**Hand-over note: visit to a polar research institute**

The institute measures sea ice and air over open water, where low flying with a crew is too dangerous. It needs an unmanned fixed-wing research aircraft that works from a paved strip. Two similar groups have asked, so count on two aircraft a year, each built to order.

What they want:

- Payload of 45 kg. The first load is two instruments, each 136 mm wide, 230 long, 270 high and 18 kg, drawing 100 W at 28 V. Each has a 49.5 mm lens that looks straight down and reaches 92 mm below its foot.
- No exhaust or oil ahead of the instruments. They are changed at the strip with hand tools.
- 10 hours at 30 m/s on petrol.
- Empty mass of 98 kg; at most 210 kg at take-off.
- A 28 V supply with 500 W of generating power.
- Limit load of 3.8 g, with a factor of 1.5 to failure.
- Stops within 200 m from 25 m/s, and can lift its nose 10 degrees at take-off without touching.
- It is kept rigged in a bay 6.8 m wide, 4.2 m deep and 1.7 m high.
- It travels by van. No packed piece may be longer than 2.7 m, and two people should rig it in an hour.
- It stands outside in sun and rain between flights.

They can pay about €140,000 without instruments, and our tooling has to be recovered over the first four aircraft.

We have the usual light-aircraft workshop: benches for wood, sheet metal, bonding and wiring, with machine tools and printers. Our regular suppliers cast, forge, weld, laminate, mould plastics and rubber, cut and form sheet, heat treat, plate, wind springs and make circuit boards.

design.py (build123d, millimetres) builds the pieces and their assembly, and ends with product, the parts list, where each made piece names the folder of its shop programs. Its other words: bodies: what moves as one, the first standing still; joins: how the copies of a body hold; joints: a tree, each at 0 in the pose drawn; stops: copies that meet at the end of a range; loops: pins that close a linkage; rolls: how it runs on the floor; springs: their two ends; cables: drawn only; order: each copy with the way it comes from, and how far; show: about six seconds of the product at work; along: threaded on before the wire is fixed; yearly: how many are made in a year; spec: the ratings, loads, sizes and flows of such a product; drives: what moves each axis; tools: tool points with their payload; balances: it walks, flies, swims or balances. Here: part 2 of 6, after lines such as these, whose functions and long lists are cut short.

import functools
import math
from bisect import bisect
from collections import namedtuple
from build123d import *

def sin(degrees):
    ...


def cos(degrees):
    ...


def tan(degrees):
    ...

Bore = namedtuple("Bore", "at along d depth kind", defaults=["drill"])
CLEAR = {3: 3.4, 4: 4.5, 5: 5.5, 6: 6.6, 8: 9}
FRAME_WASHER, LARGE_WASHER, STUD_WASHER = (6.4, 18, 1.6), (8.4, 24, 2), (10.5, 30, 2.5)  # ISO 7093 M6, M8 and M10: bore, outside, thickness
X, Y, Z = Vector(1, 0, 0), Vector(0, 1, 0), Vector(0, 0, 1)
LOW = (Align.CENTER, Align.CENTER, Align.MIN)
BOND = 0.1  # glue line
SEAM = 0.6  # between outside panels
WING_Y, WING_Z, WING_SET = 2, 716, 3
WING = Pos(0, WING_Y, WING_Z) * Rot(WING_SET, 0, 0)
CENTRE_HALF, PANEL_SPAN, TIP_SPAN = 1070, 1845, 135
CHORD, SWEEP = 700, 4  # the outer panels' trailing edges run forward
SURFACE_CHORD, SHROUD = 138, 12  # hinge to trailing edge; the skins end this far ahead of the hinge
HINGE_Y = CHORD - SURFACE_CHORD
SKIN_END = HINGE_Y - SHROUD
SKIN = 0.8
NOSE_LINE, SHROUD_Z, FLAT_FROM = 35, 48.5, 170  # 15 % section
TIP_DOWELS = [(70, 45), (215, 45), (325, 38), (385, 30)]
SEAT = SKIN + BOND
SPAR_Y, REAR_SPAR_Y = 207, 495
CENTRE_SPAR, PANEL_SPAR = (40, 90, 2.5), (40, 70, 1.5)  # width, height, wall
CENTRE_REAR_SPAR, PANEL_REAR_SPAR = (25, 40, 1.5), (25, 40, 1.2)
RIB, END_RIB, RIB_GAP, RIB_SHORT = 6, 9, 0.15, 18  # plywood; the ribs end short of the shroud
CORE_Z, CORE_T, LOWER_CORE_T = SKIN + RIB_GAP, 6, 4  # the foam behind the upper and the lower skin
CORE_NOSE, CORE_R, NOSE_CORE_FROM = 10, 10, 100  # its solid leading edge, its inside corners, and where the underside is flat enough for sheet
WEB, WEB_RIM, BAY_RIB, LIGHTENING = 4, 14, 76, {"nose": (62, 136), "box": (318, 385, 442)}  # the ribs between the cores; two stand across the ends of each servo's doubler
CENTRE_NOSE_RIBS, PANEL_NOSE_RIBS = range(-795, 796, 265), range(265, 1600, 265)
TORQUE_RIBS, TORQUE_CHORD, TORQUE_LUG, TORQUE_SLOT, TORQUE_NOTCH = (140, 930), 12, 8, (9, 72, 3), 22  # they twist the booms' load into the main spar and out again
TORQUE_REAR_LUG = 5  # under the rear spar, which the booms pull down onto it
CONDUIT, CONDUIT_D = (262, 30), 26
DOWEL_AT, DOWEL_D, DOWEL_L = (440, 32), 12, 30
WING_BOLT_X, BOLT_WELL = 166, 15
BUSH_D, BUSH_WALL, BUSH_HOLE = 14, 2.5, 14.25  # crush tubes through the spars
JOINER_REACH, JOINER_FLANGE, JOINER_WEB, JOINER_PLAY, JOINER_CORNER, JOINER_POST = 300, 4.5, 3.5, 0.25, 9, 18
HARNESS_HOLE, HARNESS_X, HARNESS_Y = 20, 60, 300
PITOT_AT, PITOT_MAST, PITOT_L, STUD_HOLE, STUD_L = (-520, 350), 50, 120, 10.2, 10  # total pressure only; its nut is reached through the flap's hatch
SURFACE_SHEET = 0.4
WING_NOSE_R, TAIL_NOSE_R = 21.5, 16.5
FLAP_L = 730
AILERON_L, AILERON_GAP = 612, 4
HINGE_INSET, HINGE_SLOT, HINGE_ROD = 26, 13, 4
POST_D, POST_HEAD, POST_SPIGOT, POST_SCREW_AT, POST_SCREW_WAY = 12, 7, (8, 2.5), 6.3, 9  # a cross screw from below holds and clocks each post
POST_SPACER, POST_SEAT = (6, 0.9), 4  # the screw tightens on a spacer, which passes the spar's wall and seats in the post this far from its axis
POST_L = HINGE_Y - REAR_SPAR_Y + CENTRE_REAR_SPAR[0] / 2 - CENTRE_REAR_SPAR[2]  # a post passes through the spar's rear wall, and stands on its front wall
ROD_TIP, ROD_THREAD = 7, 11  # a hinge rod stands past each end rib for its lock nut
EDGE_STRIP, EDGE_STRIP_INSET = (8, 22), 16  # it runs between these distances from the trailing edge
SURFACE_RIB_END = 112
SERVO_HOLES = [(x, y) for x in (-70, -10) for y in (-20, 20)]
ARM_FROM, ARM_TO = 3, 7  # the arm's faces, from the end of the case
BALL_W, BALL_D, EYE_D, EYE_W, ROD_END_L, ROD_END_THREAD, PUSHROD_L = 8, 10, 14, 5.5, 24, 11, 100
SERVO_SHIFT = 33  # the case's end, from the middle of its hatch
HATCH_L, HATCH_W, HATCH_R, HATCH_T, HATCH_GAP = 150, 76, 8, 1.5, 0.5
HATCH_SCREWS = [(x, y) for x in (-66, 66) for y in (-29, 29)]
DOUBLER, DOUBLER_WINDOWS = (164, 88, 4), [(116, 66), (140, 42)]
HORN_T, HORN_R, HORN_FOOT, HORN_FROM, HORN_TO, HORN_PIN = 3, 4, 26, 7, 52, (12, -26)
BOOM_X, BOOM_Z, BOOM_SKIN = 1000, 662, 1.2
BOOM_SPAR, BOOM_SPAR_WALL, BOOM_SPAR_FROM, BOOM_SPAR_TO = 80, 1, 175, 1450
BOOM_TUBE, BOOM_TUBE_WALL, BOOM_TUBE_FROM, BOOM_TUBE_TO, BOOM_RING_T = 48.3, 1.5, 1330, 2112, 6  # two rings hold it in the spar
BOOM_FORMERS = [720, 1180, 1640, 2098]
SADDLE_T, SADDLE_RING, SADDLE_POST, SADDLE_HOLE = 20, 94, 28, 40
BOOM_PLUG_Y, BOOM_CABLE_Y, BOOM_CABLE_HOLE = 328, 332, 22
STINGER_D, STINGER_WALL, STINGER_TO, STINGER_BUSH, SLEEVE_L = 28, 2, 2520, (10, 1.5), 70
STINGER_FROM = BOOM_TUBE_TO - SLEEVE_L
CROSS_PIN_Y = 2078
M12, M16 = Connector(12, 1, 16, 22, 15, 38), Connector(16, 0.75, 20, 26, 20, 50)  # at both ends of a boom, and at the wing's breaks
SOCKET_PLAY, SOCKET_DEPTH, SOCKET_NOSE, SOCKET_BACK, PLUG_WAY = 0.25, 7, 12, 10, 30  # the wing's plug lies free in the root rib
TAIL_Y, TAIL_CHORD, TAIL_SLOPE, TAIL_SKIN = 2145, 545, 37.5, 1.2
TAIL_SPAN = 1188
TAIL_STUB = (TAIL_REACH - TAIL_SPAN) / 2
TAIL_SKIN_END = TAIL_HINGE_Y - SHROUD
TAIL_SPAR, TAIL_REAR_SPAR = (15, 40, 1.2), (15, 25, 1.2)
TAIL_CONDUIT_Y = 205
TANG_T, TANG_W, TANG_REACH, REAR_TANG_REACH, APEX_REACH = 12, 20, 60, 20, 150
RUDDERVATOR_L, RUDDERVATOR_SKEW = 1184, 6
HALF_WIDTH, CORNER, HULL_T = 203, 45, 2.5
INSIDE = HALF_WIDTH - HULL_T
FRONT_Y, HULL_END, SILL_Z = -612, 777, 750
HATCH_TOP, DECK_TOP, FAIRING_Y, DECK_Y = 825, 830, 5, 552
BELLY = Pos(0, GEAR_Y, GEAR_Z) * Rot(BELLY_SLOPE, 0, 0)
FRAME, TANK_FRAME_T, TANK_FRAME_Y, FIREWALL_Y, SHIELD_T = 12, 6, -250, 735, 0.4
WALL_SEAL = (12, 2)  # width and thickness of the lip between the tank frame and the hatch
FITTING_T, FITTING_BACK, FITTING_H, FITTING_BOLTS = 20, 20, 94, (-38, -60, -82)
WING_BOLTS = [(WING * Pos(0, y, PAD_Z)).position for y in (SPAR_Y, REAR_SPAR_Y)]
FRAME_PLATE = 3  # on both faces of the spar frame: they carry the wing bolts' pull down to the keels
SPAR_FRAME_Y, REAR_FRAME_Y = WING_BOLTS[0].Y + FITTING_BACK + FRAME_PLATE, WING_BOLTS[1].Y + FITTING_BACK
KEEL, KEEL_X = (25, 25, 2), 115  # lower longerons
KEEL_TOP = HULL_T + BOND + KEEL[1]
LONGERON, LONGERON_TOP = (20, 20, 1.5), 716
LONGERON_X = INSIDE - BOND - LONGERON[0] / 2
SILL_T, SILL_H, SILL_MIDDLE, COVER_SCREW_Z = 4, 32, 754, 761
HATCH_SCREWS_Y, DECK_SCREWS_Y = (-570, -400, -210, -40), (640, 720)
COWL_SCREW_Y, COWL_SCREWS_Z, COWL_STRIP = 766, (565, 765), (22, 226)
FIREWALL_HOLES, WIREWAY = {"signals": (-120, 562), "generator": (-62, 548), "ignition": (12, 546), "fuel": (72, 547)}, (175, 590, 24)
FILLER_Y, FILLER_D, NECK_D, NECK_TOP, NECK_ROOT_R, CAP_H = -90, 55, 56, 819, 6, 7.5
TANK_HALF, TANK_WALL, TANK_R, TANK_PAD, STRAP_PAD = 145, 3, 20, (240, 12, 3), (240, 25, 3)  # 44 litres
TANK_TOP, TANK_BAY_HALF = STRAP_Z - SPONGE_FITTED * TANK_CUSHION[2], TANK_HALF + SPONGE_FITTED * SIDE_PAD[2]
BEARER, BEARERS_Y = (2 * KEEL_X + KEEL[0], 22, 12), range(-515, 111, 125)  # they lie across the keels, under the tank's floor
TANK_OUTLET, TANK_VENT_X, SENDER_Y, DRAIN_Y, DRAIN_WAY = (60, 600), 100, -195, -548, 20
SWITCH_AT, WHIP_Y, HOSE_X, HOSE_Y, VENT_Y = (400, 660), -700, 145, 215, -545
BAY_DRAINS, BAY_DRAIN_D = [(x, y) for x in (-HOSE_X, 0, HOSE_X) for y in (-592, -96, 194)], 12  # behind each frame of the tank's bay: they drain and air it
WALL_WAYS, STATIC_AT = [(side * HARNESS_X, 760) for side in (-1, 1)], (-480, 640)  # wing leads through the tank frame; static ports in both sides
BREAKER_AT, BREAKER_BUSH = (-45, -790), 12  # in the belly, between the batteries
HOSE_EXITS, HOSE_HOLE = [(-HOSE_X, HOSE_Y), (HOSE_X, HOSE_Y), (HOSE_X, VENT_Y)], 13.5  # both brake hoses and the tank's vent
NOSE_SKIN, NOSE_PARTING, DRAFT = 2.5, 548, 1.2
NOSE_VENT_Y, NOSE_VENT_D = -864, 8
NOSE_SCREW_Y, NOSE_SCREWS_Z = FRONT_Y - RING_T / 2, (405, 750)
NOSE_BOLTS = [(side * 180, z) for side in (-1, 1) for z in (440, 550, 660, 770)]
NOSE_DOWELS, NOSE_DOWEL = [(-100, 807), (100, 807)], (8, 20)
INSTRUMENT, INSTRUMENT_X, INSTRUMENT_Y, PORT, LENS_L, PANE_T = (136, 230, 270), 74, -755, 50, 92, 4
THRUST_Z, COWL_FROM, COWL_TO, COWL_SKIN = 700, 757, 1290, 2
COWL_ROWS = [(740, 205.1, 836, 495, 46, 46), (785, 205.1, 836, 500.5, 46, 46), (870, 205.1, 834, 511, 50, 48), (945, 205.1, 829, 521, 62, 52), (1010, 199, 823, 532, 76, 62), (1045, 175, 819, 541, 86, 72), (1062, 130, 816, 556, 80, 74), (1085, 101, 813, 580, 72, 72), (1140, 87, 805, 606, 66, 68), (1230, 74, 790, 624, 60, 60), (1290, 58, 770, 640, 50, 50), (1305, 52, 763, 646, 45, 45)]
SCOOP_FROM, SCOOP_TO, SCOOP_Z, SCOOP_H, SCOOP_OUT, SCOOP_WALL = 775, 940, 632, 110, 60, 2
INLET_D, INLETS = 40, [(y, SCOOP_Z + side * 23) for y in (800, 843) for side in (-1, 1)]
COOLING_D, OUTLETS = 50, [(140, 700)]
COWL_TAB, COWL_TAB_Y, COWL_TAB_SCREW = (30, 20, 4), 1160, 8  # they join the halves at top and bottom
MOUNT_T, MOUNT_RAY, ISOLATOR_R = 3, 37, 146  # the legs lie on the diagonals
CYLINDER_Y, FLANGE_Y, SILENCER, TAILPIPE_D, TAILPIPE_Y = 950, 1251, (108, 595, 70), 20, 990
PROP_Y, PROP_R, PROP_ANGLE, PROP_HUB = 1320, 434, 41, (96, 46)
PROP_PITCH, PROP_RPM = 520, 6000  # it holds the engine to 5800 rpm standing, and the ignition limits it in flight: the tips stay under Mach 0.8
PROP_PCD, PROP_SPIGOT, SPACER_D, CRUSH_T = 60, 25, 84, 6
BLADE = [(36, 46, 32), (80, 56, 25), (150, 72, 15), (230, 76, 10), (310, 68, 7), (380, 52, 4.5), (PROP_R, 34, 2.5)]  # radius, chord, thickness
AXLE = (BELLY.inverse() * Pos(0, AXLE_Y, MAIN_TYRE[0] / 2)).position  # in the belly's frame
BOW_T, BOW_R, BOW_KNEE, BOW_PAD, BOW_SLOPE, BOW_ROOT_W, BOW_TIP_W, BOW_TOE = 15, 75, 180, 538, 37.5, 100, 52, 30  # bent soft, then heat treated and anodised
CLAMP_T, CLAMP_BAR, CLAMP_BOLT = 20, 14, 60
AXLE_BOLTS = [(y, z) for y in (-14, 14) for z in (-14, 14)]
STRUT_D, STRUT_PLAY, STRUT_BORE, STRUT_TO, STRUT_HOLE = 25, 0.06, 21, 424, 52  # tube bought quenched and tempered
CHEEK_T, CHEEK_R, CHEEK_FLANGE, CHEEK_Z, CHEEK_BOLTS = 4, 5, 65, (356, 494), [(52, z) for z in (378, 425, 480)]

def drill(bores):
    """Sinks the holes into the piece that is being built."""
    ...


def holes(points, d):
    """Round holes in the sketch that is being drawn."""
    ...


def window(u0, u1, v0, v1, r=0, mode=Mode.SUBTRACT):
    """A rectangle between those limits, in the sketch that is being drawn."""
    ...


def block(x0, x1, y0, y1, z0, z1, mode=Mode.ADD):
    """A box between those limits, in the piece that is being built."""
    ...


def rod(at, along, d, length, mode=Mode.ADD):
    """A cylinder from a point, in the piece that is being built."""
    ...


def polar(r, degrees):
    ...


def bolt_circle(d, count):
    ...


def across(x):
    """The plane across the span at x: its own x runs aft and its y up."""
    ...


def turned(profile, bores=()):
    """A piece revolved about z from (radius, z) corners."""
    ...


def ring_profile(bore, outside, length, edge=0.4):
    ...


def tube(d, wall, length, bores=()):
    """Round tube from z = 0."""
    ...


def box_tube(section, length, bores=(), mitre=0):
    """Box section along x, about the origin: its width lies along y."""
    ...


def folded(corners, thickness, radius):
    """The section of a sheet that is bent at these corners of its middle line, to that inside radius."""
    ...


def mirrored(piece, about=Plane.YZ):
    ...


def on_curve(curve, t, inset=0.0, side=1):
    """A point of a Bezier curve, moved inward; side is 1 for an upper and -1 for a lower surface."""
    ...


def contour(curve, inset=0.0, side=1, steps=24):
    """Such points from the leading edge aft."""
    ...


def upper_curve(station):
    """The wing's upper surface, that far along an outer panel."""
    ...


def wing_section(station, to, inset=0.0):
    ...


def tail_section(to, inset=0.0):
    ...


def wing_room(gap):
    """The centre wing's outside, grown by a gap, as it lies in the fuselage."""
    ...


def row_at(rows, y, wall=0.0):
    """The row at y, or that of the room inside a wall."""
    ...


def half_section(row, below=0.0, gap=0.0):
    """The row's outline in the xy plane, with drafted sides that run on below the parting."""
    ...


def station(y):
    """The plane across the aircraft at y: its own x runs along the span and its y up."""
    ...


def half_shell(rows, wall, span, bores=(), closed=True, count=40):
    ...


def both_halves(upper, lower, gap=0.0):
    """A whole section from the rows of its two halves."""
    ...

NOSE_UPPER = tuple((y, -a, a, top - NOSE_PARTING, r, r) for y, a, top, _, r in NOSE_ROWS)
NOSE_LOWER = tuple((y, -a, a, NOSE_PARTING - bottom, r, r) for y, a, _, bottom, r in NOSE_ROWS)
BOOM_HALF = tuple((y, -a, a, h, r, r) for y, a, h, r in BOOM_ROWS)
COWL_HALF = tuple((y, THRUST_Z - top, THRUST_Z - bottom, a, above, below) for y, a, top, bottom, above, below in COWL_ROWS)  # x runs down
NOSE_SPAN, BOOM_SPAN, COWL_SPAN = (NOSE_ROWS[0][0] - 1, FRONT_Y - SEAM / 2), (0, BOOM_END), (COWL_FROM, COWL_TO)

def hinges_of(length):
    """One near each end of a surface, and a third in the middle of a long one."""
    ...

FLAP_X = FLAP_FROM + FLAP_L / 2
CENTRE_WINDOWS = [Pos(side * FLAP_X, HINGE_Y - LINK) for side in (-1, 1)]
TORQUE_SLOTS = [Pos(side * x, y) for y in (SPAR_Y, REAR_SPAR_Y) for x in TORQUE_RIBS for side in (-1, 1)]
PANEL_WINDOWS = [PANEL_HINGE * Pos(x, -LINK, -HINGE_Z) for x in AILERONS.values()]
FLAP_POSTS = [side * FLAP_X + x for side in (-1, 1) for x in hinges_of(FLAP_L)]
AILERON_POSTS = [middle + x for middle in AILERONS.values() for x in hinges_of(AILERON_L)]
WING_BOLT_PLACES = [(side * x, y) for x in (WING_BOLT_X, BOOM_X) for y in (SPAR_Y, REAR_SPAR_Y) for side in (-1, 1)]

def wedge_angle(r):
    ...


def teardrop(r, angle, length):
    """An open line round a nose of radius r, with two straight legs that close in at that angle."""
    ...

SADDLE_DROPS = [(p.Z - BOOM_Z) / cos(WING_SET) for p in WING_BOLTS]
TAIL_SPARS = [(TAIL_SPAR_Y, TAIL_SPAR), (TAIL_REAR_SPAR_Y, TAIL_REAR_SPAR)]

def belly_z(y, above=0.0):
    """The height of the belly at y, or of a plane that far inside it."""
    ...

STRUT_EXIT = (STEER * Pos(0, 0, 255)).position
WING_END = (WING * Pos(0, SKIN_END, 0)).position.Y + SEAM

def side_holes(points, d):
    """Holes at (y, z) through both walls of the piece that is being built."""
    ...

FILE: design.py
def make_hull():
    """Both sides and the belly: one sheet, bent hot over a form."""
    x, z = HALF_WIDTH - HULL_T / 2, HULL_T / 2
    with BuildPart() as hull:
        extrude(BELLY * (station(0) * folded([(-x, 600), (-x, z), (x, z), (x, 600)], HULL_T, CORNER - HULL_T)), amount=1200, both=True)
        block(-300, 300, FRONT_Y + SEAM / 2, HULL_END, 0, SILL_Z, Mode.INTERSECT)
        with BuildPart(mode=Mode.SUBTRACT):  # the wing's seat
            add(wing_room(SEAM))
            block(-300, 300, -10, WING_END, 0, 900, Mode.INTERSECT)
        side_holes([(COWL_SCREW_Y, COWL_SCREWS_Z[0])], CLEAR[4])
        side_holes([STATIC_AT], STUD_HOLE)
        rod((-HALF_WIDTH, *SWITCH_AT), X, 6.2, HULL_T, Mode.SUBTRACT)
        with Locations(BELLY):
            strut_y = (BELLY.inverse() * Pos(STRUT_EXIT)).position.Y
            floor = [(0, strut_y, STRUT_HOLE), (0, WHIP_Y, STUD_HOLE), (0, DRAIN_Y, DRAIN_WAY), (*BREAKER_AT, BREAKER_BUSH + 0.2), *[(x, y, HOSE_HOLE) for x, y in HOSE_EXITS]]
            floor += [(side * KEEL_X, end * CLAMP_BOLT, CLEAR[8]) for side in (-1, 1) for end in (-1, 1)]
            floor += [(x, y, BAY_DRAIN_D) for x, y in BAY_DRAINS]
            for x, y, d in floor:
                rod((x, y, -1), Z, d, HULL_T + 2, Mode.SUBTRACT)
    return hull.part


def cover(top, y0, y1):
    x, z = HALF_WIDTH - HULL_T / 2, top - HULL_T / 2
    with BuildPart() as sheet:
        extrude(station(y0) * folded([(-x, SILL_Z + SEAM), (-x, z), (x, z), (x, SILL_Z + SEAM)], HULL_T, CORNER - HULL_T), amount=y1 - y0, dir=Y)
    return sheet.part


def make_top_hatch():
    with BuildPart() as hatch:
        add(cover(HATCH_TOP, FRONT_Y + SEAM / 2, FAIRING_Y - 2 * SEAM))
        add(wing_room(2 * SEAM), mode=Mode.SUBTRACT)
        rod((0, FILLER_Y, HATCH_TOP), -Z, NECK_D + 2, HULL_T, Mode.SUBTRACT)
        side_holes([(y, COVER_SCREW_Z) for y in HATCH_SCREWS_Y], CLEAR[4])
    return hatch.part


def make_rear_deck():
    """It lifts off with the cowl in place, for the fuel filter and the brake reservoir."""
    with BuildPart() as deck:
        add(cover(DECK_TOP, DECK_Y, COWL_FROM - SEAM))
        side_holes([(y, COVER_SCREW_Z) for y in DECK_SCREWS_Y], CLEAR[4])
    return deck.part


def make_cowl_hoop():
    """The cowl's front edge lies on it"""
    with BuildPart() as hoop:
        add(cover(DECK_TOP, COWL_FROM, HULL_END))
        side_holes([(COWL_SCREW_Y, COWL_SCREWS_Z[1])], CLEAR[4])
    return hoop.part


def wing_fairing(y0, y1, wells=()):
    """The fuselage's top where it runs into the wing: its inside is scribed to the skin."""
    low, top = SILL_Z + 5, DECK_TOP - HULL_T
    with BuildLine() as inside:
        FilletPolyline((-INSIDE, y0, low), (-INSIDE, y0, top), (INSIDE, y0, top), (INSIDE, y0, low), radius=CORNER - HULL_T)
    with BuildPart() as fairing:
        for edge in inside.edges():
            for face in Face.extrude(edge, Y * (y1 - y0)).cut(wing_room(RIB_GAP), *wells).faces():
                outward = face.normal_at().dot(face.position_at(0.5, 0.5) - Vector(0, face.center().Y, low)) > 0
                add(Solid.thicken(face, HULL_T if outward else -HULL_T))
    return fairing.part


def make_front_fairing():
    return wing_fairing(FAIRING_Y, SPAR_Y + 30)


def make_rear_fairing():
    wells = [WING * Solid.make_cylinder(BOLT_WELL / 2, 100, Plane((side * WING_BOLT_X, REAR_SPAR_Y, 50))) for side in (-1, 1)]
    return wing_fairing(SPAR_Y + 30, DECK_Y - 2 * SEAM, wells)


def nose_screw_seats(rows, z):
    """The points on both sides of a nose half, that far from the parting, each with the way out of the drafted wall."""
    x = row_at(rows, NOSE_SCREW_Y)[2] - z * tan(DRAFT)
    return [(Vector(side * x, NOSE_SCREW_Y, z), Vector(side * cos(DRAFT), 0, sin(DRAFT))) for side in (-1, 1)]


NOSE_SEATS = [nose_screw_seats(NOSE_UPPER, NOSE_SCREWS_Z[1] - NOSE_PARTING), nose_screw_seats(NOSE_LOWER, NOSE_PARTING - NOSE_SCREWS_Z[0])]
NOSE_HALVES = [Pos(0, 0, NOSE_PARTING), Pos(0, 0, NOSE_PARTING) * Rot(0, 180, 0)]
NOSE_UPPER_BORES = [*[Bore(at + out, -out, CLEAR[4], 6) for at, out in NOSE_SEATS[0]], Bore((0, NOSE_VENT_Y - 2, row_at(NOSE_UPPER, NOSE_VENT_Y)[3] + 3.5), (0, 0.5, -0.87), NOSE_VENT_D, 10)]
PORT_RISE = [row_at(NOSE_LOWER, INSTRUMENT_Y + end * PORT / 2)[3] for end in (-1, 1)]
PORT_SEATS = [Plane((side * INSTRUMENT_X, INSTRUMENT_Y, sum(PORT_RISE) / 2), z_dir=(0, PORT_RISE[0] - PORT_RISE[1], PORT)) for side in (-1, 1)]  # square to the skin, under each lens
NOSE_LOWER_BORES = [*[Bore(at + out, -out, CLEAR[4], 6) for at, out in NOSE_SEATS[1]], *[Bore(p.origin + p.z_dir * 2, -p.z_dir, PORT, 8) for p in PORT_SEATS]]


def make_nose_upper():
    return half_shell(NOSE_UPPER, NOSE_SKIN, NOSE_SPAN, NOSE_UPPER_BORES)


def make_nose_lower():
    return half_shell(NOSE_LOWER, NOSE_SKIN, NOSE_SPAN, NOSE_LOWER_BORES)


def make_port_pane():
    with BuildPart() as pane:
        Cylinder(PORT / 2 - BOND, PANE_T, align=LOW)
    return pane.part


def cowl_tab_frame(edge):
    """The outer face of the tab under the cowl's top (edge 1) or bottom (edge 2) seam."""
    fore, here, aft = (Vector(0, y, THRUST_Z - row_at(COWL_HALF, y)[edge]) for y in (COWL_TAB_Y - 10, COWL_TAB_Y, COWL_TAB_Y + 10))
    out = X.cross(aft - fore).normalized() * (3 - 2 * edge)
    return Location(Plane(here - out * (COWL_SKIN + COWL_TAB[0] / 2 * tan(DRAFT)), x_dir=X, z_dir=out))


COWL_SIDE, COWL_TABS = COWL_ROWS[0][1], [cowl_tab_frame(edge) for edge in (1, 2)]
COWL_HALVES = {side: Pos(0, 0, THRUST_Z) * Rot(0, 90 * side, 0) for side in (-1, 1)}
TAB_SEATS = {side: Pos(side * COWL_TAB_SCREW, 0, (COWL_TAB[0] / 2 - COWL_TAB_SCREW) * tan(DRAFT)) * Rot(0, side * DRAFT, 0) * Pos(0, 0, COWL_SKIN) for side in (-1, 1)}
COWL_BORES = [
    *[Bore((THRUST_Z - z, COWL_SCREW_Y, COWL_SIDE + 1), -Z, CLEAR[4], 5) for z in COWL_SCREWS_Z],
    *[Bore(p.origin + p.z_dir, -p.z_dir, CLEAR[4], 5) for p in (Plane(COWL_HALVES[1].inverse() * tab * TAB_SEATS[1]) for tab in COWL_TABS)],
    *[Bore((THRUST_Z - z, y, COWL_SIDE + 1), -Z, INLET_D, 6) for y, z in INLETS],
    *[Bore((THRUST_Z - z, 1085, x), -Y, COOLING_D, 55) for x, z in OUTLETS],
    Bore((THRUST_Z - SILENCER[1], 1100, SILENCER[0] + 10), -Y, COOLING_D, 80),
    Bore((THRUST_Z - SILENCER[1], TAILPIPE_Y, COWL_SIDE + 1), -Z, COOLING_D, 22)]


@functools.cache
def make_right_cowl():
    return half_shell(COWL_HALF, COWL_SKIN, COWL_SPAN, COWL_BORES, closed=False, count=60)


def make_left_cowl():
    return mirrored(make_right_cowl())


def make_scoop():
    """A ram scoop, open in front and toward the cowl; z points away from the cowl."""
    length = SCOOP_TO - SCOOP_FROM
    def body(wall, y1):
        rows = [(y, -SCOOP_H / 2 + 8 * y / length, SCOOP_H / 2 - 8 * y / length, SCOOP_OUT - (SCOOP_OUT - 4) * y / length, r, r) for y, r in ((0, 14), (y1, 3.5))]
        return Solid.make_loft([station(row[0]) * half_section(row, wall, wall) for row in rows], ruled=True)
    with BuildPart() as scoop:
        add(body(0, length))
        add(body(SCOOP_WALL, length - 12).split(Plane((0, length - 14, 0), z_dir=(0, 1, 1.5)), Keep.BOTTOM), mode=Mode.SUBTRACT)
    return scoop.part


def make_propeller():
    """Two blades along x, with elliptic sections; z is the shaft, and points aft. It pushes when it turns about -z."""
    sections = []
    for r, chord, thickness in BLADE:
        twist = min(math.degrees(math.atan(PROP_PITCH / (2 * math.pi * r))), 34)
        sections.append(across(r) * (Rot(0, 0, twist) * Ellipse(chord / 2, thickness / 2)))
    with BuildPart() as blade:
        loft(sections)
    with BuildPart() as propeller:
        Cylinder(PROP_HUB[0] / 2, PROP_HUB[1], rotation=(0, 0, 90))
        with PolarLocations(0, 2):
            add(blade.part)
        Cylinder(PROP_SPIGOT / 2, PROP_HUB[1], mode=Mode.SUBTRACT)
        with Locations(*bolt_circle(PROP_PCD, 6)):
            Cylinder(4.1, PROP_HUB[1], mode=Mode.SUBTRACT)
    return propeller.part


# ======================================================================== Main gear bow, in the belly's frame

BOW_ANKLE = Vector(BOW_PAD - BOW_T / 2, -BOW_T / 2 - (BOW_PAD - BOW_T / 2 - BOW_KNEE) * tan(BOW_SLOPE))
BOW_BORES = [Bore((side * BOW_PAD, AXLE.Y + y, AXLE.Z + z), X * -side, CLEAR[6], BOW_T) for side in (-1, 1) for y, z in AXLE_BOLTS]


def make_gear_bow():
    """Both main legs: one spring, tapering between the knee and the ankle."""
    knee, r = Vector(BOW_KNEE, -BOW_T / 2), BOW_R + BOW_T / 2
    start, length = r * tan(BOW_SLOPE / 2), (BOW_ANKLE - knee).length - r * tan(45 - BOW_SLOPE / 2)
    leg = Plane((knee.X, 0, knee.Y), x_dir=(cos(BOW_SLOPE), 0, -sin(BOW_SLOPE)), z_dir=(sin(BOW_SLOPE), 0, cos(BOW_SLOPE)))
    front, back = AXLE.Y - BOW_TIP_W / 2, AXLE.Y + BOW_TIP_W / 2
    with BuildPart() as bow:
        extrude(station(0) * folded([(0, knee.Y), knee, BOW_ANKLE, (BOW_ANKLE.X, AXLE.Z - BOW_TOE)], BOW_T, BOW_R), amount=BOW_ROOT_W, both=True)
        with BuildSketch(leg):
            Polygon((-600, -BOW_ROOT_W / 2), (start, -BOW_ROOT_W / 2), (length, front), (900, front), (900, back), (length, back), (start, BOW_ROOT_W / 2), (-600, BOW_ROOT_W / 2), align=None)
        extrude(amount=400, both=True, mode=Mode.INTERSECT)
        mirror(about=Plane.YZ)
        drill(BOW_BORES)
    return bow.part


# ======================================================================== Wing structure

def wall_bores(x, section, way, near, far=None):
    """A hole in the wall of a box section that faces that way, and one in the wall opposite."""
    reach, wall = abs(way.Y) * section[0] / 2 + abs(way.Z) * section[1] / 2, section[2]
    sizes = [(way, near)] + ([(-way, far)] if far else [])
    return [Bore(X * x + out * reach, -out, d, wall + 1) for out, d in sizes]


def post_bores(xs, section):
    """Each hinge post's seats in the rear and front walls, and the way for its cross screw and spacer."""
    w, h, wall = section
    seats = [b for x in xs for b in wall_bores(x, section, Y, POST_D + 0.1, POST_SPIGOT[0] + 0.1)]
    return seats + [Bore((x, wall - w / 2 + POST_SCREW_AT, side * h / 2), Z * -side, POST_SPACER[0] + 0.2, wall + 1) for x in xs for side in (-1, 1)]


CENTRE_SPAR_BORES = [b for side in (-1, 1) for x, d in ((WING_BOLT_X, BUSH_HOLE), (BOOM_X, CLEAR[8])) for b in wall_bores(side * x, CENTRE_SPAR, Z, CLEAR[8], d)]
CENTRE_REAR_SPAR_BORES = [
    *[b for side in (-1, 1) for x in (WING_BOLT_X, BOOM_X) for b in wall_bores(side * x, CENTRE_REAR_SPAR, Z, CLEAR[8], BUSH_HOLE)],
    *post_bores(FLAP_POSTS, CENTRE_REAR_SPAR)]
PANEL_REAR_SPAR_BORES = post_bores(AILERON_POSTS, PANEL_REAR_SPAR)
PANEL_SPAR_L, PANEL_REAR_SPAR_L = PANEL_SPAN - END_RIB, 1840
PANEL_REAR_SPAR_AHEAD = POST_L + PANEL_REAR_SPAR[2] - PANEL_REAR_SPAR[0] / 2  # of the hinge
SPAR_BUSH_L, REAR_SPAR_BUSH_L, KEEL_BUSH_L = (h - wall for _, h, wall in (CENTRE_SPAR, CENTRE_REAR_SPAR, KEEL))


def make_centre_spar():
    return box_tube(CENTRE_SPAR, 2 * CENTRE_HALF, CENTRE_SPAR_BORES)


def make_centre_rear_spar():
    return box_tube(CENTRE_REAR_SPAR, 2 * CENTRE_HALF, CENTRE_REAR_SPAR_BORES)


def make_panel_spar():
    return box_tube(PANEL_SPAR, PANEL_SPAR_L)


def make_panel_rear_spar():
    return box_tube(PANEL_REAR_SPAR, PANEL_REAR_SPAR_L, PANEL_REAR_SPAR_BORES, -SWEEP)


def make_spar_bush():
    return tube(BUSH_D, BUSH_WALL, SPAR_BUSH_L)


def make_rear_spar_bush():
    return tube(BUSH_D, BUSH_WALL, REAR_SPAR_BUSH_L)


def rib(station, end, notches, bores):
    """An end rib that drops over the spars. Notches: y, width, height. Bores: y, z, diameter."""
    with BuildPart() as piece:
        with BuildSketch():
            add(wing_section(station, SKIN_END + 10, SKIN + RIB_GAP))
            window(end, CHORD, -10, 200)
            for y, w, h in notches:
                window(y - w / 2 - RIB_GAP, y + w / 2 + RIB_GAP, -10, SEAT + h + RIB_GAP)
            for y, z, d in bores:
                holes([(y, z)], d)
        extrude(amount=END_RIB)
    return piece.part


CENTRE_NOTCHES = [(SPAR_Y, *CENTRE_SPAR[:2]), (REAR_SPAR_Y, *CENTRE_REAR_SPAR[:2])]
DOWEL_BORE = (*DOWEL_AT, DOWEL_D + 0.2)


def make_centre_end_rib():
    return rib(0, REAR_SPAR_Y + CENTRE_REAR_SPAR[0] / 2, CENTRE_NOTCHES, [(*CONDUIT, M16.body + SOCKET_PLAY), DOWEL_BORE])


TORQUE_FRONT, TORQUE_BACK = (SPAR_Y + end * (CENTRE_SPAR[0] / 2 + TORQUE_CHORD) for end in (-1, 1))
TORQUE_TOP, TORQUE_FORK, TORQUE_FORK_TOP = SEAT + CENTRE_SPAR[1] + TORQUE_LUG, 25, SEAT + CENTRE_REAR_SPAR[1] + 10
RIB_FLOOR = SEAT + LOWER_CORE_T + RIB_GAP


def make_torque_rib():
    """A truss that closes all round both spars."""
    front, back, top, c, low = TORQUE_FRONT, TORQUE_BACK, TORQUE_TOP, TORQUE_CHORD, RIB_FLOOR
    fork, end = REAR_SPAR_Y - TORQUE_FORK, REAR_SPAR_Y + TORQUE_FORK
    with BuildPart() as piece:
        with BuildSketch():
            Polygon((front, SEAT - TORQUE_LUG), (back, SEAT - TORQUE_LUG), (back, low), (fork, low), (fork, SEAT - TORQUE_REAR_LUG), (end, SEAT - TORQUE_REAR_LUG), (end, TORQUE_FORK_TOP), (fork, TORQUE_FORK_TOP), (fork - 20, low + 3 * c), (back, top - 1), (SPAR_Y, top), (front, top), align=None)
            for y, width, height in CENTRE_NOTCHES:
                window(y - width / 2 - RIB_GAP, y + width / 2 + RIB_GAP, SEAT - RIB_GAP, SEAT + height + RIB_GAP)
            with BuildSketch(mode=Mode.SUBTRACT) as opening:
                Polygon((back, low + c), (fork - 30, low + c), (fork - 30, low + 2 * c + 1), (back, top - c - 2), align=None)
                fillet(opening.vertices(), 5)
        extrude(amount=RIB)
    return piece.part


def make_root_rib():
    w, h, _ = PANEL_REAR_SPAR
    rear = HINGE_Y - END_RIB / 2 * tan(SWEEP) - PANEL_REAR_SPAR_AHEAD / cos(SWEEP)
    notches = [(SPAR_Y, *PANEL_SPAR[:2]), (rear, w / cos(SWEEP) + END_RIB * tan(SWEEP), h)]
    return rib(END_RIB, SKIN_END - RIB_SHORT, notches, [(*CONDUIT, PLUG_WAY), DOWEL_BORE])


def make_tip_rib():
    return rib(PANEL_SPAN, SKIN_END - RIB_SHORT - PANEL_SPAR_L * tan(SWEEP), [], [(y, z, 6.2) for y, z in TIP_DOWELS])


# The skins are bonded all over to rigid PVC foam, 150 kg a cubic metre. The upper core backs the seam at the leading edge and stands on both
# spars, which closes the torsion box. At the limit load the skin is strained 0.3 % between the spars; so backed, it buckles at 0.4 %.
CENTRE_CORE_HALF, PANEL_CORE = CENTRE_HALF - END_RIB - RIB_GAP, (END_RIB + RIB_GAP, PANEL_SPAR_L - RIB_GAP)
CORE_TOP, CORE_LOW, SPAR_FACES = 106, 18, [SPAR_Y + end * CENTRE_SPAR[0] / 2 for end in (-1, 1)]
REAR_PAD_Z, CORE_TAIL_Z = SEAT + CENTRE_REAR_SPAR[1] + RIB_GAP, SHROUD_Z - SKIN
CENTRE_CORE_BORES = [Bore((x, y, CORE_TOP if y == SPAR_Y else 68), -Z, BOLT_WELL + 1, 28) for x, y in WING_BOLT_PLACES]
CENTRE_RIBS = [side * x for x in (300, FLAP_X - BAY_RIB, FLAP_X + BAY_RIB, 790) for side in (-1, 1)]
PANEL_RIBS = [round(place.position.X) + end * BAY_RIB for place in PANEL_WINDOWS for end in (-1, 1)]

# A cut across a core: x, how far along an outer panel its section lies, the main spar's top, the rear spar's two faces, and the core's rear edge
Cut = namedtuple("Cut", "x along spar_top rear_front rear_back back")


def panel_cut(x):
    middle, half = HINGE_Y - x * tan(SWEEP) - PANEL_REAR_SPAR_AHEAD / cos(SWEEP), PANEL_REAR_SPAR[0] / 2 / cos(SWEEP)
    return Cut(x, x, SEAT + PANEL_SPAR[1] + RIB_GAP, middle - half, middle + half, SKIN_END - RIB_SHORT - x * tan(SWEEP))


CENTRE_CUTS = tuple(Cut(side * CENTRE_CORE_HALF, 0, SEAT + CENTRE_SPAR[1] + RIB_GAP, *[REAR_SPAR_Y + end * CENTRE_REAR_SPAR[0] / 2 for end in (-1, 1)], SKIN_END - RIB_SHORT) for side in (-1, 1))
PANEL_CUTS = tuple(map(panel_cut, PANEL_CORE))


def room_walls(cut, room):
    return {"nose": (CORE_NOSE, SPAR_FACES[0]), "box": (SPAR_FACES[1], cut.rear_front)}[room]


def room_roof(cut, room, below=0.0, steps=32):
    """Points along the roof of the room ahead of the main spar ("nose") or behind it ("box"), from one round corner to the other."""
    curve, (front, back), ends = upper_curve(cut.along), room_walls(cut, room), []
    for y in (front + CORE_R, back - CORE_R):
        low, high = 0, 1
        while high - low > 1e-9:
            t = (low + high) / 2
            low, high = (t, high) if on_curve(curve, t, CORE_Z + CORE_T + CORE_R)[0] < y else (low, t)
        ends.append(low)
    return [on_curve(curve, ends[0] + (ends[1] - ends[0]) * k / steps, CORE_Z + CORE_T + below) for k in range(steps + 1)]


def room_section(cut, room, gap=0.0):
    roof, centres = [Vector(*p) for p in room_roof(cut, room, gap)], [Vector(*p) for p in room_roof(cut, room, CORE_R, 1)]
    front, back = centres[0] - X * (CORE_R - gap), centres[1] + X * (CORE_R - gap)
    with BuildSketch() as section:
        with BuildLine():
            RadiusArc(front, roof[0], CORE_R - gap)
            add(Edge.make_spline(roof, parameters=list(range(len(roof)))))
            RadiusArc(roof[-1], back, CORE_R - gap)
            Polyline(back, (back.X, -10), (front.X, -10), front)
        make_face()
    return section.face()


@functools.cache
def core_room(cuts, room, gap=0.0):
    return Solid.make_loft([(across(cut.x) * room_section(cut, room, gap)).outer_wire() for cut in cuts], ruled=True)


def core_seats(cuts):
    """Where the core's underside is flat: each outline, with its height. They run out past the ends, and into the rooms."""
    (first, last), out = cuts, 30
    def band(front, back):
        ends = [(cut.x + way * out, way * out * (last.back - first.back) / (last.x - first.x), cut) for cut, way in ((first, -1), (last, 1))]
        return Face(Wire.make_polygon([*[(x, front(cut) + drift) for x, drift, cut in ends], *[(x, back(cut) + drift) for x, drift, cut in ends[::-1]]]))
    main = Face(Wire.make_polygon([(x, y) for x, ys in ((first.x - out, SPAR_FACES[::-1]), (last.x + out, SPAR_FACES)) for y in ys]))
    return [(offset(main, CORE_R, kind=Kind.INTERSECTION).face(), first.spar_top),
            (band(lambda cut: cut.rear_front - CORE_R, lambda cut: cut.back + out), REAR_PAD_Z), (band(lambda cut: cut.rear_back, lambda cut: cut.back + out), CORE_TAIL_Z)]


def torque_notches():
    notches = []
    for y0, y1, top in ((TORQUE_FRONT - 6, TORQUE_BACK + 16, TORQUE_TOP), (REAR_SPAR_Y - 2 * TORQUE_FORK, SKIN_END, TORQUE_FORK_TOP)):
        with BuildSketch() as outlines:
            for x in (side * x for x in TORQUE_RIBS for side in (-1, 1)):
                window(x - TORQUE_NOTCH / 2, x + TORQUE_NOTCH / 2, y0, y1, CORE_R - 1, Mode.ADD)
        notches += [(face, top + RIB_GAP) for face in outlines.faces()]
    return notches


def crest(cut):
    return Vector(cut.x, 0, max(z for _, z in contour(upper_curve(cut.along), CORE_Z, steps=400)))


def core_ends(cuts):
    """The sawn ends of a core's block, which are square to its crest; they face each other."""
    root, tip = map(crest, cuts)
    return Plane((root.X, 0, CORE_LOW), z_dir=tip - root), Plane(tip, z_dir=root - tip)


def upper_core(cuts, notches=(), bores=()):
    first, last = cuts
    with BuildPart() as piece:
        loft([across(cut.x) * wing_section(cut.along, SKIN_END + 10, CORE_Z) for cut in cuts], ruled=True)
        split(bisect_by=Plane((first.x, first.back, 0), z_dir=(last.back - first.back, first.x - last.x, 0)), keep=Keep.TOP)
        for end in core_ends(cuts) if last.along else ():
            split(bisect_by=end, keep=Keep.TOP)
        for room in ("nose", "box"):
            add(core_room(cuts, room), mode=Mode.SUBTRACT)
        for outline, top in (*core_seats(cuts), *notches):
            extrude(outline, amount=top, dir=Z, mode=Mode.SUBTRACT)
        drill(bores)
    return piece.part


def make_centre_core():
    return upper_core(CENTRE_CUTS, torque_notches(), CENTRE_CORE_BORES)


@functools.cache
def make_right_core():
    return upper_core(PANEL_CUTS)


def make_left_core():
    return mirrored(make_right_core())


def lower_core(cuts, room, hatches=(), ways=(), lugs=()):
    """A flat sheet ahead of the main spar or behind it, with room for the doublers, for round things (x, y, diameter) and for the torque ribs' lugs."""
    with BuildPart() as piece:
        with BuildSketch():
            walls = [(cut.x, room_walls(cut, room)) for cut in cuts]
            Polygon(*[(x, max(front + RIB_GAP, NOSE_CORE_FROM)) for x, (front, _) in walls], *[(x, back - RIB_GAP) for x, (_, back) in walls[::-1]], align=None)
            for place in hatches:
                with Locations(place * Pos(0, DOUBLER[1] / 2)):
                    RectangleRounded(DOUBLER[0] + 2 * RIB_GAP, 2 * (DOUBLER[1] + RIB_GAP), HATCH_R + RIB_GAP, mode=Mode.SUBTRACT)
            for x, y, d in ways:
                holes([(x, y)], d)
            for place in lugs:
                with Locations(place):
                    RectangleRounded(*TORQUE_SLOT, mode=Mode.SUBTRACT)
        extrude(amount=LOWER_CORE_T)
    return piece.part

def make_centre_lower_core():
    ways = [(side * x, y, d) for x, y, d in ((HARNESS_X, HARNESS_Y, HARNESS_HOLE + 7), (BOOM_X, BOOM_PLUG_Y, M12.flange + 0.5)) for side in (-1, 1)]
    return lower_core(CENTRE_CUTS, "box", CENTRE_WINDOWS, [*ways, (*PITOT_AT, STUD_WASHER[1] + 0.5)], TORQUE_SLOTS)


def make_centre_nose_core():
    return lower_core(CENTRE_CUTS, "nose", lugs=TORQUE_SLOTS)


def make_panel_lower_core():
    return lower_core(PANEL_CUTS, "box", PANEL_WINDOWS)


def make_panel_nose_core():
    return lower_core(PANEL_CUTS, "nose")


def web(cuts, room, x):
    """A rib that fills that room of the upper core at x, and stands on the lower one. It is cut to a section just outboard of its middle, where the room is smaller."""
    plane, (first, last) = across(x + 0.5), cuts
    cut = Cut(*[a + (b - a) * (x - first.x) / (last.x - first.x) for a, b in zip(first, last)])
    outline, roof = plane.to_local_coords(section(core_room(cuts, room, RIB_GAP), plane, mode=Mode.PRIVATE).face()), room_roof(cut, room)
    with BuildPart() as piece:
        with BuildSketch():
            add(outline)
            add(wing_section(0, SKIN_END, CORE_Z), mode=Mode.INTERSECT)
            window(NOSE_CORE_FROM - RIB_GAP, CHORD, -10, RIB_FLOOR)
            if room == "box":
                holes([CONDUIT], CONDUIT_D)
            for y in LIGHTENING[room]:
                d = round(min(roof, key=lambda p: abs(p[0] - y))[1] - RIB_FLOOR - 2 * WEB_RIM)
                if y + d / 2 + WEB_RIM < room_walls(cut, room)[1]:
                    holes([(y, RIB_FLOOR + WEB_RIM + d / 2)], d)
        extrude(amount=WEB)
    return piece.part


def make_centre_rib():
    return web(CENTRE_CUTS, "box", 0)


def make_centre_nose_rib():
    return web(CENTRE_CUTS, "nose", 0)


def make_panel_rib(number):
    return web(PANEL_CUTS, "box", PANEL_RIBS[number - 1])


def make_panel_nose_rib(number):
    return web(PANEL_CUTS, "nose", PANEL_NOSE_RIBS[number - 1])


JOINER_W = CENTRE_SPAR[0] - 2 * (CENTRE_SPAR[2] + JOINER_PLAY)
JOINER_LOW = SEAT + CENTRE_SPAR[2] + JOINER_PLAY
JOINER_TOPS = [SEAT + h - wall - gap for (_, h, wall), gap in ((CENTRE_SPAR, JOINER_PLAY), (PANEL_SPAR, BOND))]
JOINER_BOLT = BOOM_X - CENTRE_HALF
JOINER_BORES = [Bore((JOINER_BOLT, y, JOINER_W / 2), way, CLEAR[8], 45) for y, way in ((JOINER_TOPS[0], -Y), (JOINER_LOW, Y))]


def joiner_outline():
    """Deep in the centre spar, shallow in the outer one; the free end has a lead-in."""
    (deep, shallow), end, bonded = JOINER_TOPS, JOINER_REACH, SEAT + PANEL_SPAR[2] + BOND
    with BuildSketch() as outline:
        Polygon((-end, JOINER_LOW + 2), (8 - end, JOINER_LOW), (0, JOINER_LOW), (12, bonded), (end, bonded), (end, shallow), (-6, shallow), (-46, deep), (8 - end, deep), (-end, deep - 2), align=None)
        fillet([v for v in outline.vertices() if abs(v.X + 6) < 1], JOINER_CORNER + 1)
    return outline.sketch


def joiner_pockets():
    """What makes the bar an I-beam; a post is left round the boom's bolt."""
    (deep, shallow), low = [top - JOINER_FLANGE for top in JOINER_TOPS], JOINER_LOW + JOINER_FLANGE
    with BuildSketch() as pockets:
        window(12 - JOINER_REACH, JOINER_BOLT - JOINER_POST / 2, low, deep, JOINER_CORNER, Mode.ADD)
        window(JOINER_BOLT + JOINER_POST / 2, JOINER_REACH - 6, low, shallow, JOINER_CORNER, Mode.ADD)
    return pockets.sketch


def make_wing_joiner():
    with BuildPart() as joiner:
        extrude(joiner_outline(), amount=JOINER_W, dir=Z)
        for z in (0, (JOINER_W + JOINER_WEB) / 2):
            extrude(Pos(0, 0, z) * joiner_pockets(), amount=(JOINER_W - JOINER_WEB) / 2, dir=Z, mode=Mode.SUBTRACT)
        drill(JOINER_BORES)
    return joiner.part


# ======================================================================== Hinges, horns and servo hatches

POST_PROFILE = [(0, -POST_SPIGOT[1]), (POST_SPIGOT[0] / 2 - 0.8, -POST_SPIGOT[1]), (POST_SPIGOT[0] / 2, 0.8 - POST_SPIGOT[1]), (POST_SPIGOT[0] / 2, 0), (POST_D / 2 - 0.6, 0), (POST_D / 2, 0.6),
                (POST_D / 2, POST_L + POST_HEAD - 1), (POST_D / 2 - 1, POST_L + POST_HEAD), (0, POST_L + POST_HEAD)]
POST_BORES = [Bore((0, POST_D / 2, POST_SCREW_AT), -Y, POST_SPACER[0] + 0.1, POST_D / 2 - POST_SEAT), Bore((0, POST_D / 2, POST_SCREW_AT), -Y, 4, POST_D, "tap"),
              Bore((-POST_D / 2, 0, POST_L), X, HINGE_ROD + 0.1, POST_D, "ream")]
WING_POST_SPACER_L, TAIL_POST_SPACER_L = (h / 2 - POST_SEAT for _, h, _ in (CENTRE_REAR_SPAR, TAIL_REAR_SPAR))
SURFACE_RIB_AT = POST_D / 2 + 0.3  # from a hinge to the rib beside it
BALL_X = ARM_TO + BALL_W / 2
SERVO_SCREWS = [(SERVO_SHIFT + x, y) for x, y in SERVO_HOLES]
DOUBLER_BORES = [Bore((x, y, DOUBLER[2]), -Z, 4, DOUBLER[2], "tap") for x, y in HATCH_SCREWS]


def make_hinge_post():
    return turned(POST_PROFILE, POST_BORES)


def make_wing_post_spacer():
    return tube(*POST_SPACER, WING_POST_SPACER_L)


def make_tail_post_spacer():
    return tube(*POST_SPACER, TAIL_POST_SPACER_L)


def rod_length(surface):
    return surface - 2 * (HINGE_INSET - SURFACE_RIB_AT - RIB - ROD_TIP)


def hinge_rod(surface):
    """Both ends are threaded M4, and chamfered to find their holes."""
    with BuildPart() as pin:
        Cylinder(HINGE_ROD / 2, rod_length(surface))
        chamfer(pin.edges().filter_by(GeomType.CIRCLE), 0.5)
    return pin.part


def make_flap_rod():
    return hinge_rod(FLAP_L)


def make_aileron_rod():
    return hinge_rod(AILERON_L)


def make_ruddervator_rod():
    return hinge_rod(RUDDERVATOR_L)


def surface_rib(r):
    angle, inside = wedge_angle(r), r - SURFACE_SHEET - 0.15
    line = teardrop(inside, angle, (SURFACE_RIB_END - inside * sin(angle)) / cos(angle))
    with BuildPart() as piece:
        with BuildSketch():
            add(Face(Wire([*line, Edge.make_line(line[-1] @ 1, line[0] @ 0)])))
            holes([(0, 0)], HINGE_ROD + 0.2)
        extrude(amount=RIB)
    return piece.part


def make_wing_surface_rib():
    return surface_rib(WING_NOSE_R)


def make_tail_surface_rib():
    return surface_rib(TAIL_NOSE_R)


def strip_section(r):
    """The wedge between a surface's two edges, in y and z."""
    angle = wedge_angle(r)
    side = [(SURFACE_CHORD - s, s * tan(angle) - BOND / cos(angle)) for s in EDGE_STRIP]
    return side + [(y, -z) for y, z in side[::-1]]


def edge_strip(r, surface):
    with BuildPart() as strip:
        with BuildSketch(across(0)):
            Polygon(*strip_section(r), align=None)
        extrude(amount=surface / 2 - EDGE_STRIP_INSET, both=True)
    return strip.part


def make_flap_strip():
    return edge_strip(WING_NOSE_R, FLAP_L)


def make_aileron_strip():
    return edge_strip(WING_NOSE_R, AILERON_L)


def make_ruddervator_strip():
    return edge_strip(TAIL_NOSE_R, RUDDERVATOR_L)


def make_horn():
    """A bent bracket: its foot is bonded under the surface at z = 0, and the ball bears on x = 0."""
    (y, z), half, bend = HORN_PIN, HORN_T / 2, -HORN_T - HORN_R
    with BuildPart() as horn:
        extrude(station(0) * folded([(-HORN_FOOT, -half), (-half, -half), (-half, z - 10)], HORN_T, HORN_R), amount=HORN_TO, dir=Y)
        with BuildSketch(across(0)) as side:
            Polygon((HORN_FROM, 1), (HORN_TO, 1), (HORN_TO, bend - 10), (y + 6, z - 7), (y - 7, z - 7), (y - 7, z + 5), (HORN_FROM, bend - 10), align=None)
            fillet(side.vertices().group_by(Axis.Y)[0], 5)
            holes([HORN_PIN], 4.2)
        extrude(amount=2 * HORN_FOOT, both=True, mode=Mode.INTERSECT)
    return horn.part


def make_servo_hatch():
    with BuildPart() as hatch:
        with BuildSketch():
            RectangleRounded(HATCH_L, HATCH_W, HATCH_R)
            holes(HATCH_SCREWS + SERVO_SCREWS, CLEAR[4])
            window(SERVO_SHIFT + ARM_FROM - 2, SERVO_SHIFT + ARM_TO + 2, -28, 28, 3)
        extrude(amount=HATCH_T)
    return hatch.part


def make_hatch_doubler():
    with BuildPart() as doubler:
        with BuildSketch():
            RectangleRounded(*DOUBLER[:2], HATCH_R)
            for opening in DOUBLER_WINDOWS:
                RectangleRounded(*opening, 4, mode=Mode.SUBTRACT)
        extrude(amount=DOUBLER[2])
        drill(DOUBLER_BORES)
    return doubler.part


# ======================================================================== Booms and tail structure

BOOM_SPAR_L, BOOM_TUBE_L = BOOM_SPAR_TO - BOOM_SPAR_FROM, BOOM_TUBE_TO - BOOM_TUBE_FROM
BOOM_SPAR_BORES = [Bore((0, BOOM_SPAR / 2, BOOM_CABLE_Y - BOOM_SPAR_FROM), -Y, BOOM_CABLE_HOLE, 6)]
BOOM_TUBE_BORES = [Bore((0, BOOM_TUBE / 2, CROSS_PIN_Y - BOOM_TUBE_FROM), -Y, CLEAR[6], 6)]
SLEEVE_D = BOOM_TUBE - 2 * BOOM_TUBE_WALL - 2 * BOND
SLEEVE_PROFILE = ring_profile(STINGER_D + 0.1, SLEEVE_D, SLEEVE_L, 1)
SLEEVE_BORES = [Bore((0, SLEEVE_D / 2, CROSS_PIN_Y - STINGER_FROM), -Y, 6.1, 12), Bore((0, -SLEEVE_D / 2, CROSS_PIN_Y - STINGER_FROM), Y, 6, 12, "tap")]
STINGER_L = STINGER_TO - STINGER_FROM
STINGER_BUSH_L = STINGER_D / 2 + math.sqrt((STINGER_D / 2 - STINGER_WALL) ** 2 - (STINGER_BUSH[0] / 2) ** 2)  # it stands on the far wall


def stinger_bores(side):
    out = Vector(-side * cos(TAIL_SLOPE), -sin(TAIL_SLOPE), 0)  # away from the tail panel
    bores = [Bore((0, STINGER_D / 2, CROSS_PIN_Y - STINGER_FROM), -Y, 6.1, STINGER_D)]
    bores += [Bore(out * STINGER_D / 2 + Z * (TAIL_Y + y - STINGER_FROM), -out, d, depth) for y, _ in TAIL_SPARS for d, depth in ((6.1, STINGER_D), (STINGER_BUSH[0] + 0.1, 6))]
    return bores + [Bore(out * -STINGER_D / 2 + Z * (TAIL_Y + TAIL_CONDUIT_Y - STINGER_FROM), out, 14, 6)]


def make_boom_spar():
    return tube(BOOM_SPAR, BOOM_SPAR_WALL, BOOM_SPAR_L, BOOM_SPAR_BORES)


def make_boom_ring():
    outside, bore = BOOM_SPAR - 2 * (BOOM_SPAR_WALL + RIB_GAP), BOOM_TUBE + 2 * RIB_GAP
    return tube(outside, (outside - bore) / 2, BOOM_RING_T)


def make_boom_tube():
    return tube(BOOM_TUBE, BOOM_TUBE_WALL, BOOM_TUBE_L, BOOM_TUBE_BORES)


def make_boom_sleeve():
    return turned(SLEEVE_PROFILE, SLEEVE_BORES)


def make_right_stinger():
    return tube(STINGER_D, STINGER_WALL, STINGER_L, stinger_bores(1))


def make_left_stinger():
    return tube(STINGER_D, STINGER_WALL, STINGER_L, stinger_bores(-1))


def make_stinger_bush():
    return tube(*STINGER_BUSH, STINGER_BUSH_L)


def make_stinger_cap():
    """It carries the tail's socket."""
    outside = STINGER_D - 2 * (STINGER_WALL + RIB_GAP)
    return tube(outside, (outside - M12.body - SOCKET_PLAY) / 2, RIB)


def saddle_bores(drop):
    """The tube's seat leans by the wing's setting; the origin is on its axis."""
    lean = Vector(0, sin(WING_SET), cos(WING_SET))
    return [Bore(lean * -(SADDLE_T / 2 + 3), lean, BOOM_SPAR + 0.25, SADDLE_T + 6), Bore((0, drop, 0), -Y, 8, 20, "blind")]


def saddle(drop):
    with BuildPart() as piece:
        with BuildSketch() as outline:
            Circle(SADDLE_RING / 2)
            window(-SADDLE_POST / 2, SADDLE_POST / 2, 0, drop, mode=Mode.ADD)
            fillet([v for v in outline.vertices() if 0 < v.Y < drop - 1], 10)
        extrude(amount=SADDLE_T / 2, both=True)
        drill(saddle_bores(drop))
    return piece.part


def make_front_saddle():
    return saddle(SADDLE_DROPS[0])


def make_rear_saddle():
    return saddle(SADDLE_DROPS[1])


def make_boom_former(number):
    row = row_at(BOOM_HALF, BOOM_FORMERS[number - 1] + RIB, BOOM_SKIN)
    with BuildPart() as former:
        with BuildSketch():
            add(both_halves(row, row, RIB_GAP))
            holes([(0, 0)], (BOOM_SPAR if BOOM_FORMERS[number - 1] < BOOM_SPAR_TO else BOOM_TUBE) + 2 * BOND)
        extrude(amount=RIB)
    return former.part


TAIL_REAR_SPAR_BORES = post_bores(hinges_of(RUDDERVATOR_L), TAIL_REAR_SPAR)
TANG_BORES = [Bore((-STINGER_D / 2 + 1, 0, TANG_T / 2), -X, 6, 15, "blind")]


def make_tail_spar():
    return box_tube(TAIL_SPAR, TAIL_SPAN)


def make_tail_rear_spar():
    return box_tube(TAIL_REAR_SPAR, TAIL_SPAN, TAIL_REAR_SPAR_BORES)


def make_tail_rib():
    with BuildPart() as piece:
        with BuildSketch():
            add(tail_section(TAIL_SKIN_END, TAIL_SKIN + RIB_GAP))
            window(TAIL_SKIN_END - RIB_SHORT, TAIL_CHORD, -50, 50)
            for y, (w, h, _) in TAIL_SPARS:
                window(y - w / 2 - BOND, y + w / 2 + BOND, -h / 2 - BOND, h / 2 + BOND)
            holes([(TAIL_CONDUIT_Y, 0)], 20)
            holes([(85, 0), (270, 0)], 26)
        extrude(amount=RIB)
    return piece.part


def spar_room(section):
    """Half the height of what is bonded into that spar."""
    return section[1] / 2 - section[2] - BOND


def tang(section, reach):
    """It leaves the spar as a neck, whose end is hollowed to the stinger; the origin is on the stinger's axis."""
    with BuildPart() as piece:
        with BuildSketch():
            window(-TAIL_STUB - reach, -TAIL_STUB, -spar_room(section), spar_room(section), mode=Mode.ADD)
            window(-TAIL_STUB, -STINGER_D / 2 + 2, -TANG_W / 2, TANG_W / 2, mode=Mode.ADD)
            Circle(STINGER_D / 2, mode=Mode.SUBTRACT)
        extrude(amount=TANG_T)
        drill(TANG_BORES)
    return piece.part


def make_front_tang():
    return tang(TAIL_SPAR, TANG_REACH)


def make_rear_tang():
    return tang(TAIL_REAR_SPAR, REAR_TANG_REACH)


def apex_joiner(section, reach, lightening=()):
    x, y = polar(TAIL_STUB + reach, -TAIL_SLOPE)
    up, lean = spar_room(section) / cos(TAIL_SLOPE), Vector(*polar(spar_room(section), 90 - TAIL_SLOPE))
    with BuildPart() as joiner:
        with BuildSketch():
            Polygon((0, up), (-x - lean.X, y + lean.Y), (-x + lean.X, y - lean.Y), (0, -up), (x - lean.X, y - lean.Y), (x + lean.X, y + lean.Y), align=None)
            for along in lightening:
                holes([polar(along, -TAIL_SLOPE), polar(along, 180 + TAIL_SLOPE)], 20)
        extrude(amount=TANG_T)
    return joiner.part


def make_front_apex_joiner():
    return apex_joiner(TAIL_SPAR, APEX_REACH, range(60, 170, 35))


def make_rear_apex_joiner():
    return apex_joiner(TAIL_REAR_SPAR, REAR_TANG_REACH)


# ======================================================================== Fuselage frame. Frames are drawn in x and height.

def diagonals(r):
    """Four points of the engine mount, from the thrust line."""
    return [(a * r * cos(MOUNT_RAY), b * r * sin(MOUNT_RAY)) for a in (-1, 1) for b in (-1, 1)]


SHIELD_Y = FIREWALL_Y + FRAME
ISOLATOR_PLACES = diagonals(ISOLATOR_R)
TANK_FLOOR = KEEL_TOP + BEARER[1] + TANK_PAD[2]


def frame_outline(back, top, roof=False, notched=True):
    """What fills the hull, for a frame whose aft face is at y = back."""
    half, low = INSIDE - RIB_GAP, belly_z(back, HULL_T + RIB_GAP)
    with BuildSketch() as outline:
        window(-half, half, low, top, mode=Mode.ADD)
        fillet(outline.vertices() if roof else outline.vertices().group_by(Axis.Y)[0], CORNER - HULL_T + RIB_GAP)
        for side in (-1, 1) * notched:
            window(side * KEEL_X - KEEL[0] / 2 - BOND, side * KEEL_X + KEEL[0] / 2 + BOND, 0, belly_z(back, KEEL_TOP + BOND))
            window(side * (LONGERON_X - LONGERON[0] / 2 - BOND), side * HALF_WIDTH, LONGERON_TOP - LONGERON[1] - BOND, LONGERON_TOP + BOND)
    return outline.sketch


def fitting_holes(bolt):
    return [(side * WING_BOLT_X, bolt.Z + z) for side in (-1, 1) for z in FITTING_BOLTS]


def wireways():
    holes([(side * WIREWAY[0], WIREWAY[1]) for side in (-1, 1)], WIREWAY[2])


def make_front_frame():
    with BuildPart() as frame:
        with BuildSketch():
            add(frame_outline(FRONT_Y + FRAME, HATCH_TOP - HULL_T - 0.5, roof=True))
            window(-150, 150, CHEEK_Z[1] + 26, 788, 40)
            holes(NOSE_BOLTS + [(side * x, z) for side in (-1, 1) for x, z in CHEEK_BOLTS], CLEAR[6])
            holes(NOSE_DOWELS, NOSE_DOWEL[0] + 0.2)
        extrude(amount=FRAME)
    return frame.part


def make_tank_frame():
    """A closed wall between the petrol and the electrics; its wireways are stopped with fuel-proof sealant."""
    with BuildPart() as frame:
        with BuildSketch():
            add(frame_outline(TANK_FRAME_Y + TANK_FRAME_T, HATCH_TOP - HULL_T - 0.5, roof=True))
            for side in (-1, 1):
                window(side * (INSIDE - SILL_T - 2 * BOND), side * HALF_WIDTH, SILL_MIDDLE - SILL_H / 2 - BOND, SILL_MIDDLE + SILL_H / 2 + BOND)
            wireways()
            holes(WALL_WAYS, WIREWAY[2])
        extrude(amount=TANK_FRAME_T)
    return frame.part


def make_wall_seal():
    """A lip on the tank frame's front face, above the sills; the hatch presses it back."""
    half, top, r, (width, thickness) = INSIDE + 0.5, HATCH_TOP - HULL_T + 0.5, CORNER - HULL_T + 0.5, WALL_SEAL
    low = SILL_MIDDLE + SILL_H / 2 + BOND
    with BuildPart() as seal:
        with BuildSketch():
            window(-half, half, low - 100, top, r, Mode.ADD)
            window(width - half, half - width, low - 100, top - width, r - width)
            window(-HALF_WIDTH, HALF_WIDTH, low - 101, low)
        extrude(amount=thickness)
    return seal.part


def spar_frame(thickness):
    """A U, open at the top for the tank."""
    with BuildPart() as frame:
        with BuildSketch():
            add(frame_outline(SPAR_FRAME_Y + FRAME + FRAME_PLATE, LONGERON_TOP))
            window(-TANK_BAY_HALF, TANK_BAY_HALF, belly_z(SPAR_FRAME_Y - FRAME_PLATE, TANK_FLOOR - 2), 900, TANK_R)
            holes(fitting_holes(WING_BOLTS[0]), CLEAR[6])
            wireways()
        extrude(amount=thickness)
    return frame.part


def make_spar_frame():
    return spar_frame(FRAME)


def make_frame_plate():
    return spar_frame(FRAME_PLATE)
